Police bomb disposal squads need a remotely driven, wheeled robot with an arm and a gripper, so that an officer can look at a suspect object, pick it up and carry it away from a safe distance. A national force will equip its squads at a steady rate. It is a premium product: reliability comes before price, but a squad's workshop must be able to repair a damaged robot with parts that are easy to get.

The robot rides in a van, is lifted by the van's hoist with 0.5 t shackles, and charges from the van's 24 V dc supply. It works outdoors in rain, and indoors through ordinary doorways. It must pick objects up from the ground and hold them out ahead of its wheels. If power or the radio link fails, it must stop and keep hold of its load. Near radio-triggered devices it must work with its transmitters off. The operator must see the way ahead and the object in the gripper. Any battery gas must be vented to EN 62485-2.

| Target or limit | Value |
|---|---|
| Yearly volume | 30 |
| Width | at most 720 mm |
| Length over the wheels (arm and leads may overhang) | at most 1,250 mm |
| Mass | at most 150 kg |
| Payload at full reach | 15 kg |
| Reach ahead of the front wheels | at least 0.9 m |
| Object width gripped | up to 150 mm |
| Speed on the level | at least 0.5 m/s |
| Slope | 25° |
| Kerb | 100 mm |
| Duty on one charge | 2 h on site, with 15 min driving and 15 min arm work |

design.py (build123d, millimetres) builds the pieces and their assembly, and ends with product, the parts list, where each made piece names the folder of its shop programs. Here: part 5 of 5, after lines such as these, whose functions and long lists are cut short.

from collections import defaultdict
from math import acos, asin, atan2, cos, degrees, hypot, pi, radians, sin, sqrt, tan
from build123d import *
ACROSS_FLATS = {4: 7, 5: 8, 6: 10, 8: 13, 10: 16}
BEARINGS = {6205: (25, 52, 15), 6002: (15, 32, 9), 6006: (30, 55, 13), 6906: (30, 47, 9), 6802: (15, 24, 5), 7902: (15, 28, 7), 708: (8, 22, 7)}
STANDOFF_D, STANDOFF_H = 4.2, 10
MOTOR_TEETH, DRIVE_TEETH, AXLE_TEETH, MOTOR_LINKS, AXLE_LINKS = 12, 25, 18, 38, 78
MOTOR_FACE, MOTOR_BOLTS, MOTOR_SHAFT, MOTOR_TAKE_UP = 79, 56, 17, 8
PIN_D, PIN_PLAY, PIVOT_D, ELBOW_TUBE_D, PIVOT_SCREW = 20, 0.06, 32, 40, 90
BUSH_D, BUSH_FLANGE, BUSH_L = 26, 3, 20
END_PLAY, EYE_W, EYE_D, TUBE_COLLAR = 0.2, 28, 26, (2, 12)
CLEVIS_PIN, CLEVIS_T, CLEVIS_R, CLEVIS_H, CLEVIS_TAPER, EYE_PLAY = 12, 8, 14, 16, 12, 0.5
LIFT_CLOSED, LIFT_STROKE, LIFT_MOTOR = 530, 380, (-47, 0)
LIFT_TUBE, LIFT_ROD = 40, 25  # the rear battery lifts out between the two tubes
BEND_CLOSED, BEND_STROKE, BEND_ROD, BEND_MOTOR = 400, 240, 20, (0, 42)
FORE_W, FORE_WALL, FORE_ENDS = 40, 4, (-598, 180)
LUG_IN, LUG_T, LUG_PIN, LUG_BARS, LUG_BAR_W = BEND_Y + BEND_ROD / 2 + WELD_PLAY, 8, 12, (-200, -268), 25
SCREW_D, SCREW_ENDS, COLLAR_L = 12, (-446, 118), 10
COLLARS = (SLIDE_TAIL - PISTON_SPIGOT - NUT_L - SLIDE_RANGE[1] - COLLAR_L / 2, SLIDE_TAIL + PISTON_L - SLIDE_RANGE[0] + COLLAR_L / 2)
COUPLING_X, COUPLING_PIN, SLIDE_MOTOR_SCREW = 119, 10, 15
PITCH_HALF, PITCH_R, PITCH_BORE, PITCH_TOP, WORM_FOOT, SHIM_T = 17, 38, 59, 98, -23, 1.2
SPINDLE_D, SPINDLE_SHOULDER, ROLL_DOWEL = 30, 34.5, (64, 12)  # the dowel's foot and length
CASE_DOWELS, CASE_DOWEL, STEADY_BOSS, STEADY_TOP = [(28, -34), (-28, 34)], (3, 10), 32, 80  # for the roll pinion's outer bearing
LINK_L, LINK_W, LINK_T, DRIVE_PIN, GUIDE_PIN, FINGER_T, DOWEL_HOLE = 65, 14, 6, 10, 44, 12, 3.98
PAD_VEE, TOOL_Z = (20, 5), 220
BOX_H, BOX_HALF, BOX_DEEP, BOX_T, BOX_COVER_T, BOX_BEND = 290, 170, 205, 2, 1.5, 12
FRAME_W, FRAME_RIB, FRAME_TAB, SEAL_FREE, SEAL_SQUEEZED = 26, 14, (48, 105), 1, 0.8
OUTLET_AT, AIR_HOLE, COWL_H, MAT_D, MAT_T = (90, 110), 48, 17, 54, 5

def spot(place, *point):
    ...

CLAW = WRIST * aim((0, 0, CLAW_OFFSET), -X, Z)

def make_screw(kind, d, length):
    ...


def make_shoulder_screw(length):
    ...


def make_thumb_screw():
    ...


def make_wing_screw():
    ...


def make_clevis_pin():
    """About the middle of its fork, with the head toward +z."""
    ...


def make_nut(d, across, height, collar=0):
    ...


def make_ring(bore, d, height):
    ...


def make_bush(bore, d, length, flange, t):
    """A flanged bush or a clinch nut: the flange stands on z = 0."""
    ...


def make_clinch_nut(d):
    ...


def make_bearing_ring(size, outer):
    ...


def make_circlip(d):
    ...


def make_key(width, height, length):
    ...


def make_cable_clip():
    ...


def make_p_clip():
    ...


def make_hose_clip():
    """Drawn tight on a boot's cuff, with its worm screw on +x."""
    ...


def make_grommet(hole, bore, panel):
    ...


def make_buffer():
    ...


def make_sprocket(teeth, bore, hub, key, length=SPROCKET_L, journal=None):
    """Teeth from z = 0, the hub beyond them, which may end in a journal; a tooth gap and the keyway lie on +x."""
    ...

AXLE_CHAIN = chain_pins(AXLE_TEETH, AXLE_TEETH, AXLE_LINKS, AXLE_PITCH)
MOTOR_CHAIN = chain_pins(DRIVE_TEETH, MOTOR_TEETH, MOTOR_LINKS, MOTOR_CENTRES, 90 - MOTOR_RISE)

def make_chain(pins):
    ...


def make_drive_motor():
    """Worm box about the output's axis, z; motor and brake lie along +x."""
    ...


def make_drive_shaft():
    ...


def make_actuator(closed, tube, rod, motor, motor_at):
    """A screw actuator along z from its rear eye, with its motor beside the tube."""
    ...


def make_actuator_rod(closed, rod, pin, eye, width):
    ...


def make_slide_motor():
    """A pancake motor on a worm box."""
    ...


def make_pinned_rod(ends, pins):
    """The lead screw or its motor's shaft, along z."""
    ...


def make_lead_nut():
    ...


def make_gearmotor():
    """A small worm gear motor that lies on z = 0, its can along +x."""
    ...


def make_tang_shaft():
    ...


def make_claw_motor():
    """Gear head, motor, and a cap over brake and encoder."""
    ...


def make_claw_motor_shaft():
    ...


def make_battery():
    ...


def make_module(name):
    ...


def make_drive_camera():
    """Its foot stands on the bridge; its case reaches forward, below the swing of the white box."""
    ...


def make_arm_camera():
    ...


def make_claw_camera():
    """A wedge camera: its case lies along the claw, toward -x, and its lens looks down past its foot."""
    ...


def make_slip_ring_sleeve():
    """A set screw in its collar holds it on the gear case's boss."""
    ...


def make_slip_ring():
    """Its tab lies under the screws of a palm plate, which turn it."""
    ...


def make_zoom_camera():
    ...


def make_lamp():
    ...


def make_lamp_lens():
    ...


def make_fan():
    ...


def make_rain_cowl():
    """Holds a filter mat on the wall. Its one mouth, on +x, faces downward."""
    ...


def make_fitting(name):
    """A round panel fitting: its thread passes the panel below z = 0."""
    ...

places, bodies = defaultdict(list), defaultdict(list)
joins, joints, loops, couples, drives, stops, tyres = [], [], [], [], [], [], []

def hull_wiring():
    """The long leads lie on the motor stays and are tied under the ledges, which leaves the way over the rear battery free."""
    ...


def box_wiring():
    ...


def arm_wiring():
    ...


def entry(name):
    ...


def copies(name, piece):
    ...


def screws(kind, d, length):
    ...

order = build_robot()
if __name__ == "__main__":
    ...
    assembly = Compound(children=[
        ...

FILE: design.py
        *copies("Motor sprocket", make_sprocket(MOTOR_TEETH, MOTOR_SHAFT, 33, 5, journal=BEARINGS[6006][0])),  # Motor sprocket
        *copies("Axle chain", make_chain(AXLE_CHAIN)),  # Axle chain
        *copies("Motor chain", make_chain(MOTOR_CHAIN)),  # Motor chain
        *copies("Drive motor", make_drive_motor()),  # Drive motor
        *copies("Drive motor shaft", make_drive_shaft()),  # Drive motor shaft
        *copies("Battery", make_battery()),  # Battery
        *copies("Drive controller", make_module("Drive controller")),  # Drive controller
        *copies("Breaker", make_module("Breaker")),  # Breaker
        *copies("Contactor", make_module("Contactor")),  # Contactor
        *copies("Bus bar", make_module("Bus bar")),  # Bus bar
        *copies("Junction box", make_module("Junction box")),  # Junction box
        *copies("Fuse block", make_module("Fuse block")),  # Fuse block
        *copies("Radio modem", make_module("Radio modem")),  # Radio modem
        *copies("Converter", make_module("Converter")),  # Converter
        *copies("Video switch", make_module("Video switch")),  # Video switch
        *copies("Video transmitter", make_module("Video transmitter")),  # Video transmitter
        *copies("Shoulder actuator", make_actuator(LIFT_CLOSED, LIFT_TUBE, LIFT_ROD, 50, LIFT_MOTOR)),  # Shoulder actuator
        *copies("Shoulder rod", make_actuator_rod(LIFT_CLOSED, LIFT_ROD, CLEVIS_PIN, EYE_D, EYE_W)),  # Shoulder rod
        *copies("Elbow actuator", make_actuator(BEND_CLOSED, 28, BEND_ROD, 42, BEND_MOTOR)),  # Elbow actuator
        *copies("Elbow rod", make_actuator_rod(BEND_CLOSED, BEND_ROD, LUG_PIN, 22, BEND_ROD)),  # Elbow rod
        *copies("Pivot bush", make_bush(PIN_D, BUSH_D, BUSH_L, 32, BUSH_FLANGE)),  # Pivot bush
        *copies("Worm bush", make_bush(10, 12, 7, 18, 1)),  # Worm bush
        *copies("Slide motor", make_slide_motor()),  # Slide motor
        *copies("Slide motor shaft", make_pinned_rod((COUPLING_X + 1, FORE_ENDS[1] + 12), [COUPLING_X + COUPLING_PIN])),  # Slide motor shaft
        *copies("Slide motor plug", make_ring(0, 34, 26)),  # Slide motor plug
        *copies("Lead screw", make_pinned_rod(SCREW_ENDS, [*COLLARS, COUPLING_X - COUPLING_PIN])),  # Lead screw
        *copies("Lead nut", make_lead_nut()),  # Lead nut
        *copies("Pitch motor", make_gearmotor()),  # Pitch motor
        *copies("Pitch motor shaft", make_tang_shaft()),  # Pitch motor shaft
        *copies("Head motor", make_gearmotor()),  # Head motor
        *copies("Head motor shaft", make_tang_shaft()),  # Head motor shaft
        *copies("Roll motor", make_claw_motor()),  # Roll motor
        *copies("Roll motor shaft", make_claw_motor_shaft()),  # Roll motor shaft
        *copies("Grip motor", make_claw_motor()),  # Grip motor
        *copies("Grip motor shaft", make_claw_motor_shaft()),  # Grip motor shaft
        *copies("Drive camera", make_drive_camera()),  # Drive camera
        *copies("Arm camera", make_arm_camera()),  # Arm camera
        *copies("Claw camera", make_claw_camera()),  # Claw camera
        *copies("Zoom camera", make_zoom_camera()),  # Zoom camera
        *copies("Lamp", make_lamp()),  # Lamp
        *copies("Lamp lens", make_lamp_lens()),  # Lamp lens
        *copies("Slip ring", make_slip_ring()),  # Slip ring
        *copies("Slip ring sleeve", make_slip_ring_sleeve()),  # Slip ring sleeve
        *copies("Fan", make_fan()),  # Fan
        *copies("Rain cowl", make_rain_cowl()),  # Rain cowl
        *copies("Filter mat", make_ring(0, MAT_D, MAT_T)),  # Filter mat
        *copies("Hull vent", make_fitting("Hull vent")),  # Hull vent
        *copies("Socket", make_fitting("Socket")),  # Socket
        *copies("Plug", make_fitting("Plug")),  # Plug
        *copies("Umbilical socket", make_fitting("Umbilical socket")),  # Umbilical socket
        *copies("Umbilical plug", make_fitting("Umbilical plug")),  # Umbilical plug
        *copies("Gland", make_fitting("Gland")),  # Gland
        *copies("Deck gland", make_fitting("Deck gland")),  # Deck gland
        *copies("Tether socket", make_fitting("Tether socket")),  # Tether socket
        *copies("Head plug", make_fitting("Head plug")),  # Head plug
        *copies("Camera plug", make_fitting("Camera plug")),  # Camera plug
        *copies("Charging socket", make_fitting("Charging socket")),  # Charging socket
        *copies("Stop button", make_fitting("Stop button")),  # Stop button
        *copies("Key switch", make_fitting("Key switch")),  # Key switch
        *copies("Aerial", make_fitting("Aerial")),  # Aerial
        *copies("Panel nut M10", make_nut(10, 14, 4)),  # Panel nut M10
        *copies("Panel nut M12", make_nut(12, 15, 4)),  # Panel nut M12
        *copies("Panel nut M16", make_nut(16, 20, 4)),  # Panel nut M16
        *copies("Panel nut M20", make_nut(20, 24, 4)),  # Panel nut M20
        *copies("Panel nut M22", make_nut(22, 27, 4)),  # Panel nut M22
        *copies("Panel nut M36", make_nut(36, 41, 4)),  # Panel nut M36
        *copies("Panel nut M40", make_nut(40, 46, 4)),  # Panel nut M40
        *copies("Panel seal M16", make_ring(16, 26, SEAL_FREE)),  # Panel seal M16
        *copies("Panel seal M20", make_ring(20, 32, SEAL_FREE)),  # Panel seal M20
        *copies("Panel seal M22", make_ring(22, 29, SEAL_FREE)),  # Panel seal M22
        *copies("Rubber mount", make_buffer()),  # Rubber mount
        *copies("Grommet 8", make_grommet(8, 3, BOX_COVER_T)),  # Grommet 8
        *copies("Cable clip", make_cable_clip()),  # Cable clip
        *copies("P-clip", make_p_clip()),  # P-clip
        *copies("Hose clip", make_hose_clip()),  # Hose clip
        *copies("Wing screw", make_wing_screw()),  # Wing screw
        *copies("Clevis pin", make_clevis_pin()),  # Clevis pin
        *copies("Cover screw", make_screw("Button", 4, 10)),  # Cover screw
        *copies("Fan screw", make_screw("Button", 4, 40)),  # Fan screw
        *copies("Thumb screw", make_thumb_screw()),  # Thumb screw
        *copies("Circlip 25", make_circlip(25)),  # Circlip 25
        *copies("Circlip 15", make_circlip(15)),  # Circlip 15
        *copies("Circlip 12", make_circlip(12)),  # Circlip 12
        *copies("Key 8x7x50", make_key(8, 7, 50)),  # Key 8x7x50
        *copies("Key 8x7x20", make_key(8, 7, 20)),  # Key 8x7x20
        *copies("Key 5x5x20", make_key(5, 5, 20)),  # Key 5x5x20
        *copies("Key 5x5x16", make_key(5, 5, 16)),  # Key 5x5x16
        *copies("Bearing shim", make_ring(18, 21.6, SHIM_T)),  # Bearing shim
        *copies("Spring pin", make_ring(2.4, 4, 20)),  # Spring pin
        *copies("Link dowel", make_ring(0, 4, FINGER_T + 2 * LINK_T)),  # Link dowel
        *copies("Roll dowel", make_ring(0, 4, ROLL_DOWEL[1])),  # Roll dowel
        *copies("Case dowel", make_ring(0, *CASE_DOWEL)),  # Case dowel
        *copies("Shoulder screw 6x25", make_shoulder_screw(25)),  # Shoulder screw 6x25
        *copies("Shoulder screw 6x30", make_shoulder_screw(30)),  # Shoulder screw 6x30
        *copies("Standoff", make_ring(3, STANDOFF_D, STANDOFF_H)),  # Standoff
        *copies("Clinch nut M4", make_clinch_nut(4)),  # Clinch nut M4
        *copies("Clinch nut M5", make_clinch_nut(5)),  # Clinch nut M5
        *copies("Clinch nut M6", make_clinch_nut(6)),  # Clinch nut M6
        *copies("Lock nut M4", make_nut(4, ACROSS_FLATS[4], 3.2, 1.8)),  # Lock nut M4
        *copies("Lock nut M5", make_nut(5, ACROSS_FLATS[5], 4.7, 1.5)),  # Lock nut M5
        *copies("Lock nut M6", make_nut(6, ACROSS_FLATS[6], 5.2, 1.8)),  # Lock nut M6
        *copies("Jam nut M5", make_nut(5, ACROSS_FLATS[5], 2.5)),  # Jam nut M5
        *copies("Washer M8", make_ring(8.4, 16, 1.6)),  # Washer M8
        *copies("Washer M4x12", make_ring(4.3, 12, 1.6)),  # Washer M4x12
        *copies("Washer M5x15", make_ring(5.3, 15, 1.2)),  # Washer M5x15
        *copies("Washer M6x18", make_ring(6.4, 18, 1.6)),  # Washer M6x18
        *copies("Washer M6x25", make_ring(6.4, 25, 1.5)),  # Washer M6x25
        *copies("Washer M8x24", make_ring(8.4, 24, 2)),  # Washer M8x24
        *copies("Washer M10x28", make_ring(10.5, 28, 4)),  # Washer M10x28
        *copies("Hub washer", make_ring(10.5, 35, 2.5)),  # Hub washer
        *copies("Bearing 6205 outer", make_bearing_ring(6205, outer=True)),  # Bearing 6205 outer
        *copies("Bearing 6205 inner", make_bearing_ring(6205, outer=False)),  # Bearing 6205 inner
        *copies("Bearing 6002 outer", make_bearing_ring(6002, outer=True)),  # Bearing 6002 outer
        *copies("Bearing 6002 inner", make_bearing_ring(6002, outer=False)),  # Bearing 6002 inner
        *copies("Bearing 6006 outer", make_bearing_ring(6006, outer=True)),  # Bearing 6006 outer
        *copies("Bearing 6006 inner", make_bearing_ring(6006, outer=False)),  # Bearing 6006 inner
        *copies("Bearing 6906 outer", make_bearing_ring(6906, outer=True)),  # Bearing 6906 outer
        *copies("Bearing 6906 inner", make_bearing_ring(6906, outer=False)),  # Bearing 6906 inner
        *copies("Bearing 7902 outer", make_bearing_ring(7902, outer=True)),  # Bearing 7902 outer
        *copies("Bearing 7902 inner", make_bearing_ring(7902, outer=False)),  # Bearing 7902 inner
        *copies("Bearing 6802 outer", make_bearing_ring(6802, outer=True)),  # Bearing 6802 outer
        *copies("Bearing 6802 inner", make_bearing_ring(6802, outer=False)),  # Bearing 6802 inner
        *copies("Bearing 708 outer", make_bearing_ring(708, outer=True)),  # Bearing 708 outer
        *copies("Bearing 708 inner", make_bearing_ring(708, outer=False)),  # Bearing 708 inner
        *screws("Button", 3, 6),  # Button screw M3x6
        *screws("Button", 3, 8),  # Button screw M3x8
        *screws("Button", 4, 6),  # Button screw M4x6
        *screws("Button", 4, 8),  # Button screw M4x8
        *screws("Button", 4, 12),  # Button screw M4x12
        *screws("Button", 4, 25),  # Button screw M4x25
        *screws("Button", 5, 12),  # Button screw M5x12
        *screws("Button", 5, 16),  # Button screw M5x16
        *screws("Button", 5, 25),  # Button screw M5x25
        *screws("Button", 6, 12),  # Button screw M6x12
        *screws("Button", 6, 16),  # Button screw M6x16
        *screws("Button", 8, 20),  # Button screw M8x20
        *screws("Cap", 4, 25),  # Cap screw M4x25
        *screws("Cap", 4, 35),  # Cap screw M4x35
        *screws("Cap", 6, 40),  # Cap screw M6x40
        *screws("Cap", 8, 25),  # Cap screw M8x25
        *screws("Countersunk", 3, 10),  # Countersunk screw M3x10
        *screws("Countersunk", 4, 8),  # Countersunk screw M4x8
        *screws("Countersunk", 4, 10),  # Countersunk screw M4x10
        *screws("Countersunk", 4, 12),  # Countersunk screw M4x12
        *screws("Countersunk", 4, 16),  # Countersunk screw M4x16
        *screws("Hex", 8, 16),  # Hex screw M8x16
        *screws("Hex", 8, 25),  # Hex screw M8x25
        *screws("Hex", 10, 20),  # Hex screw M10x20
        *screws("Set", 4, 6),  # Set screw M4x6
        *screws("Set", 6, 6),  # Set screw M6x6
        *screws("Set", 6, 10),  # Set screw M6x10
    ])

    product = {
        "name": "Six-wheeled bomb disposal robot",
        "yearly": 30,
        "pieces": {name: entry(name) for name in places},
        "bodies": bodies,
        # Screws in tapped metal go in with thread locker, bearing housings with flange sealant.
        # Bearing journals are k5 and bush seats H7, drawn at their nominal sizes
        "joins": joins,
        # The processor keeps each arm axis in its range, and the claw off the hull, by the potentiometers and absolute encoders.
        # It stops a pair of actuators short of their end switches, so that the two always share the load.
        "joints": joints,
        "loops": loops,
        "couples": couples,
        "stops": stops,
        "bends": [[f"Boot-{n}", f"{piece}-{n}"] for n in (1, 2) for piece in ("Shoulder actuator", "Shoulder rod", "Hose clip")],
        "drives": drives,
        "rolls": {"along": [-1, 0, 0], "wheels": tyres},
        "tools": [{"on": "Roll spindle-1", "at": spot(CLAW, 0, 0, TOOL_Z), "payload_kg": 15}],
        # Rails: 24 V 35 Ah from two batteries in series, through the 100 A breaker. It feeds the electronics through the key switch alone, and all
        #   motors through the contactor, whose coil lies in series with the key, the stop button and a transistor that drops out with the link.
        #   Fuses in the junction box: 40 A for the arm's motors (6 mm2), 5 A for the electronics, 15 A for the charging socket.
        #   Fuse block in the white box: 15 A for each of the three boards (2.5 mm2; 1.5 mm2 to each actuator).
        #   12 V 5 A from the converter: radio, video, cameras, lamp. 5 V 0.5 A from the control board's regulator: logic, potentiometers, encoders.
        # Drive motors (20 A, 45 A peak) and their brakes: one drive controller each, commanded through the umbilical.
        # Shoulder actuators (2 x 7 A): first bridge board, umbilical. Elbow actuators (2 x 6 A): second bridge board, sockets 4 and 7.
        #   A shunt on each bridge board tells the processor the rods' force. The actuators' load brakes are mechanical and have no leads.
        # Slide motor: control board, socket 6. Pitch, roll and grip motors, and the brakes of roll and grip: control board, socket 5 and the coiled lead.
        # Absolute encoders, on one RS-485 pair from the control board: slide by socket 6; pitch, roll and grip by socket 2.
        # Pan and tilt motors, the lamp's switch and the zoom camera's serial line: control board, socket 3 and the head plug. Fan: control board.
        # Arm camera: socket 1. Claw camera: socket 2 and the slip ring. Zoom camera: socket 3. Drive camera: umbilical. All four go to the video switch.
        # The loom on the control board's radio plug has three branches: data and SILENCE to the modem, VIDEO_0 and VIDEO_1 to the video switch,
        #   and SILENCE to the video transmitter's mute input.
        # Tether socket: commands by RS-485 and the video switch's output, while the control board keeps both transmitters silent.
        # The white box is rainproof: gasketed cover, sealed fittings, sealant on the screws through its walls, and a cowl and filter at both air holes.
        # Charging gas leaves the hull by the vent on the rear lid, under the bridge; air comes in low, at the nose.
        "cables": hull_wiring() + box_wiring() + arm_wiring(),
        # Weldments are coated before the next piece goes on, and leads are laid before lids and covers close
        "order": order,
        "show": [{"move": {"roll": 350, "pan": 60, "grip": 55}, "seconds": 1.3},
                 {"move": {"shoulder": -22, "elbow": 3, "extend": 90, "wrist": 0, "pan": 0, "tilt": -15}, "seconds": 1.4},
                 {"move": {"grip": -35}, "seconds": 0.7},
                 {"move": {"shoulder": 12, "elbow": 28, "extend": -150, "wrist": 35, "claw roll": 90, "tilt": 0}, "seconds": 1.6},
                 {"move": {"roll": 0, "shoulder": 0, "elbow": 0, "extend": 0, "wrist": 0, "claw roll": 0, "grip": 0}, "seconds": 1.4}],
        "spec": {"grams": 113000, "volts": 24},
    }
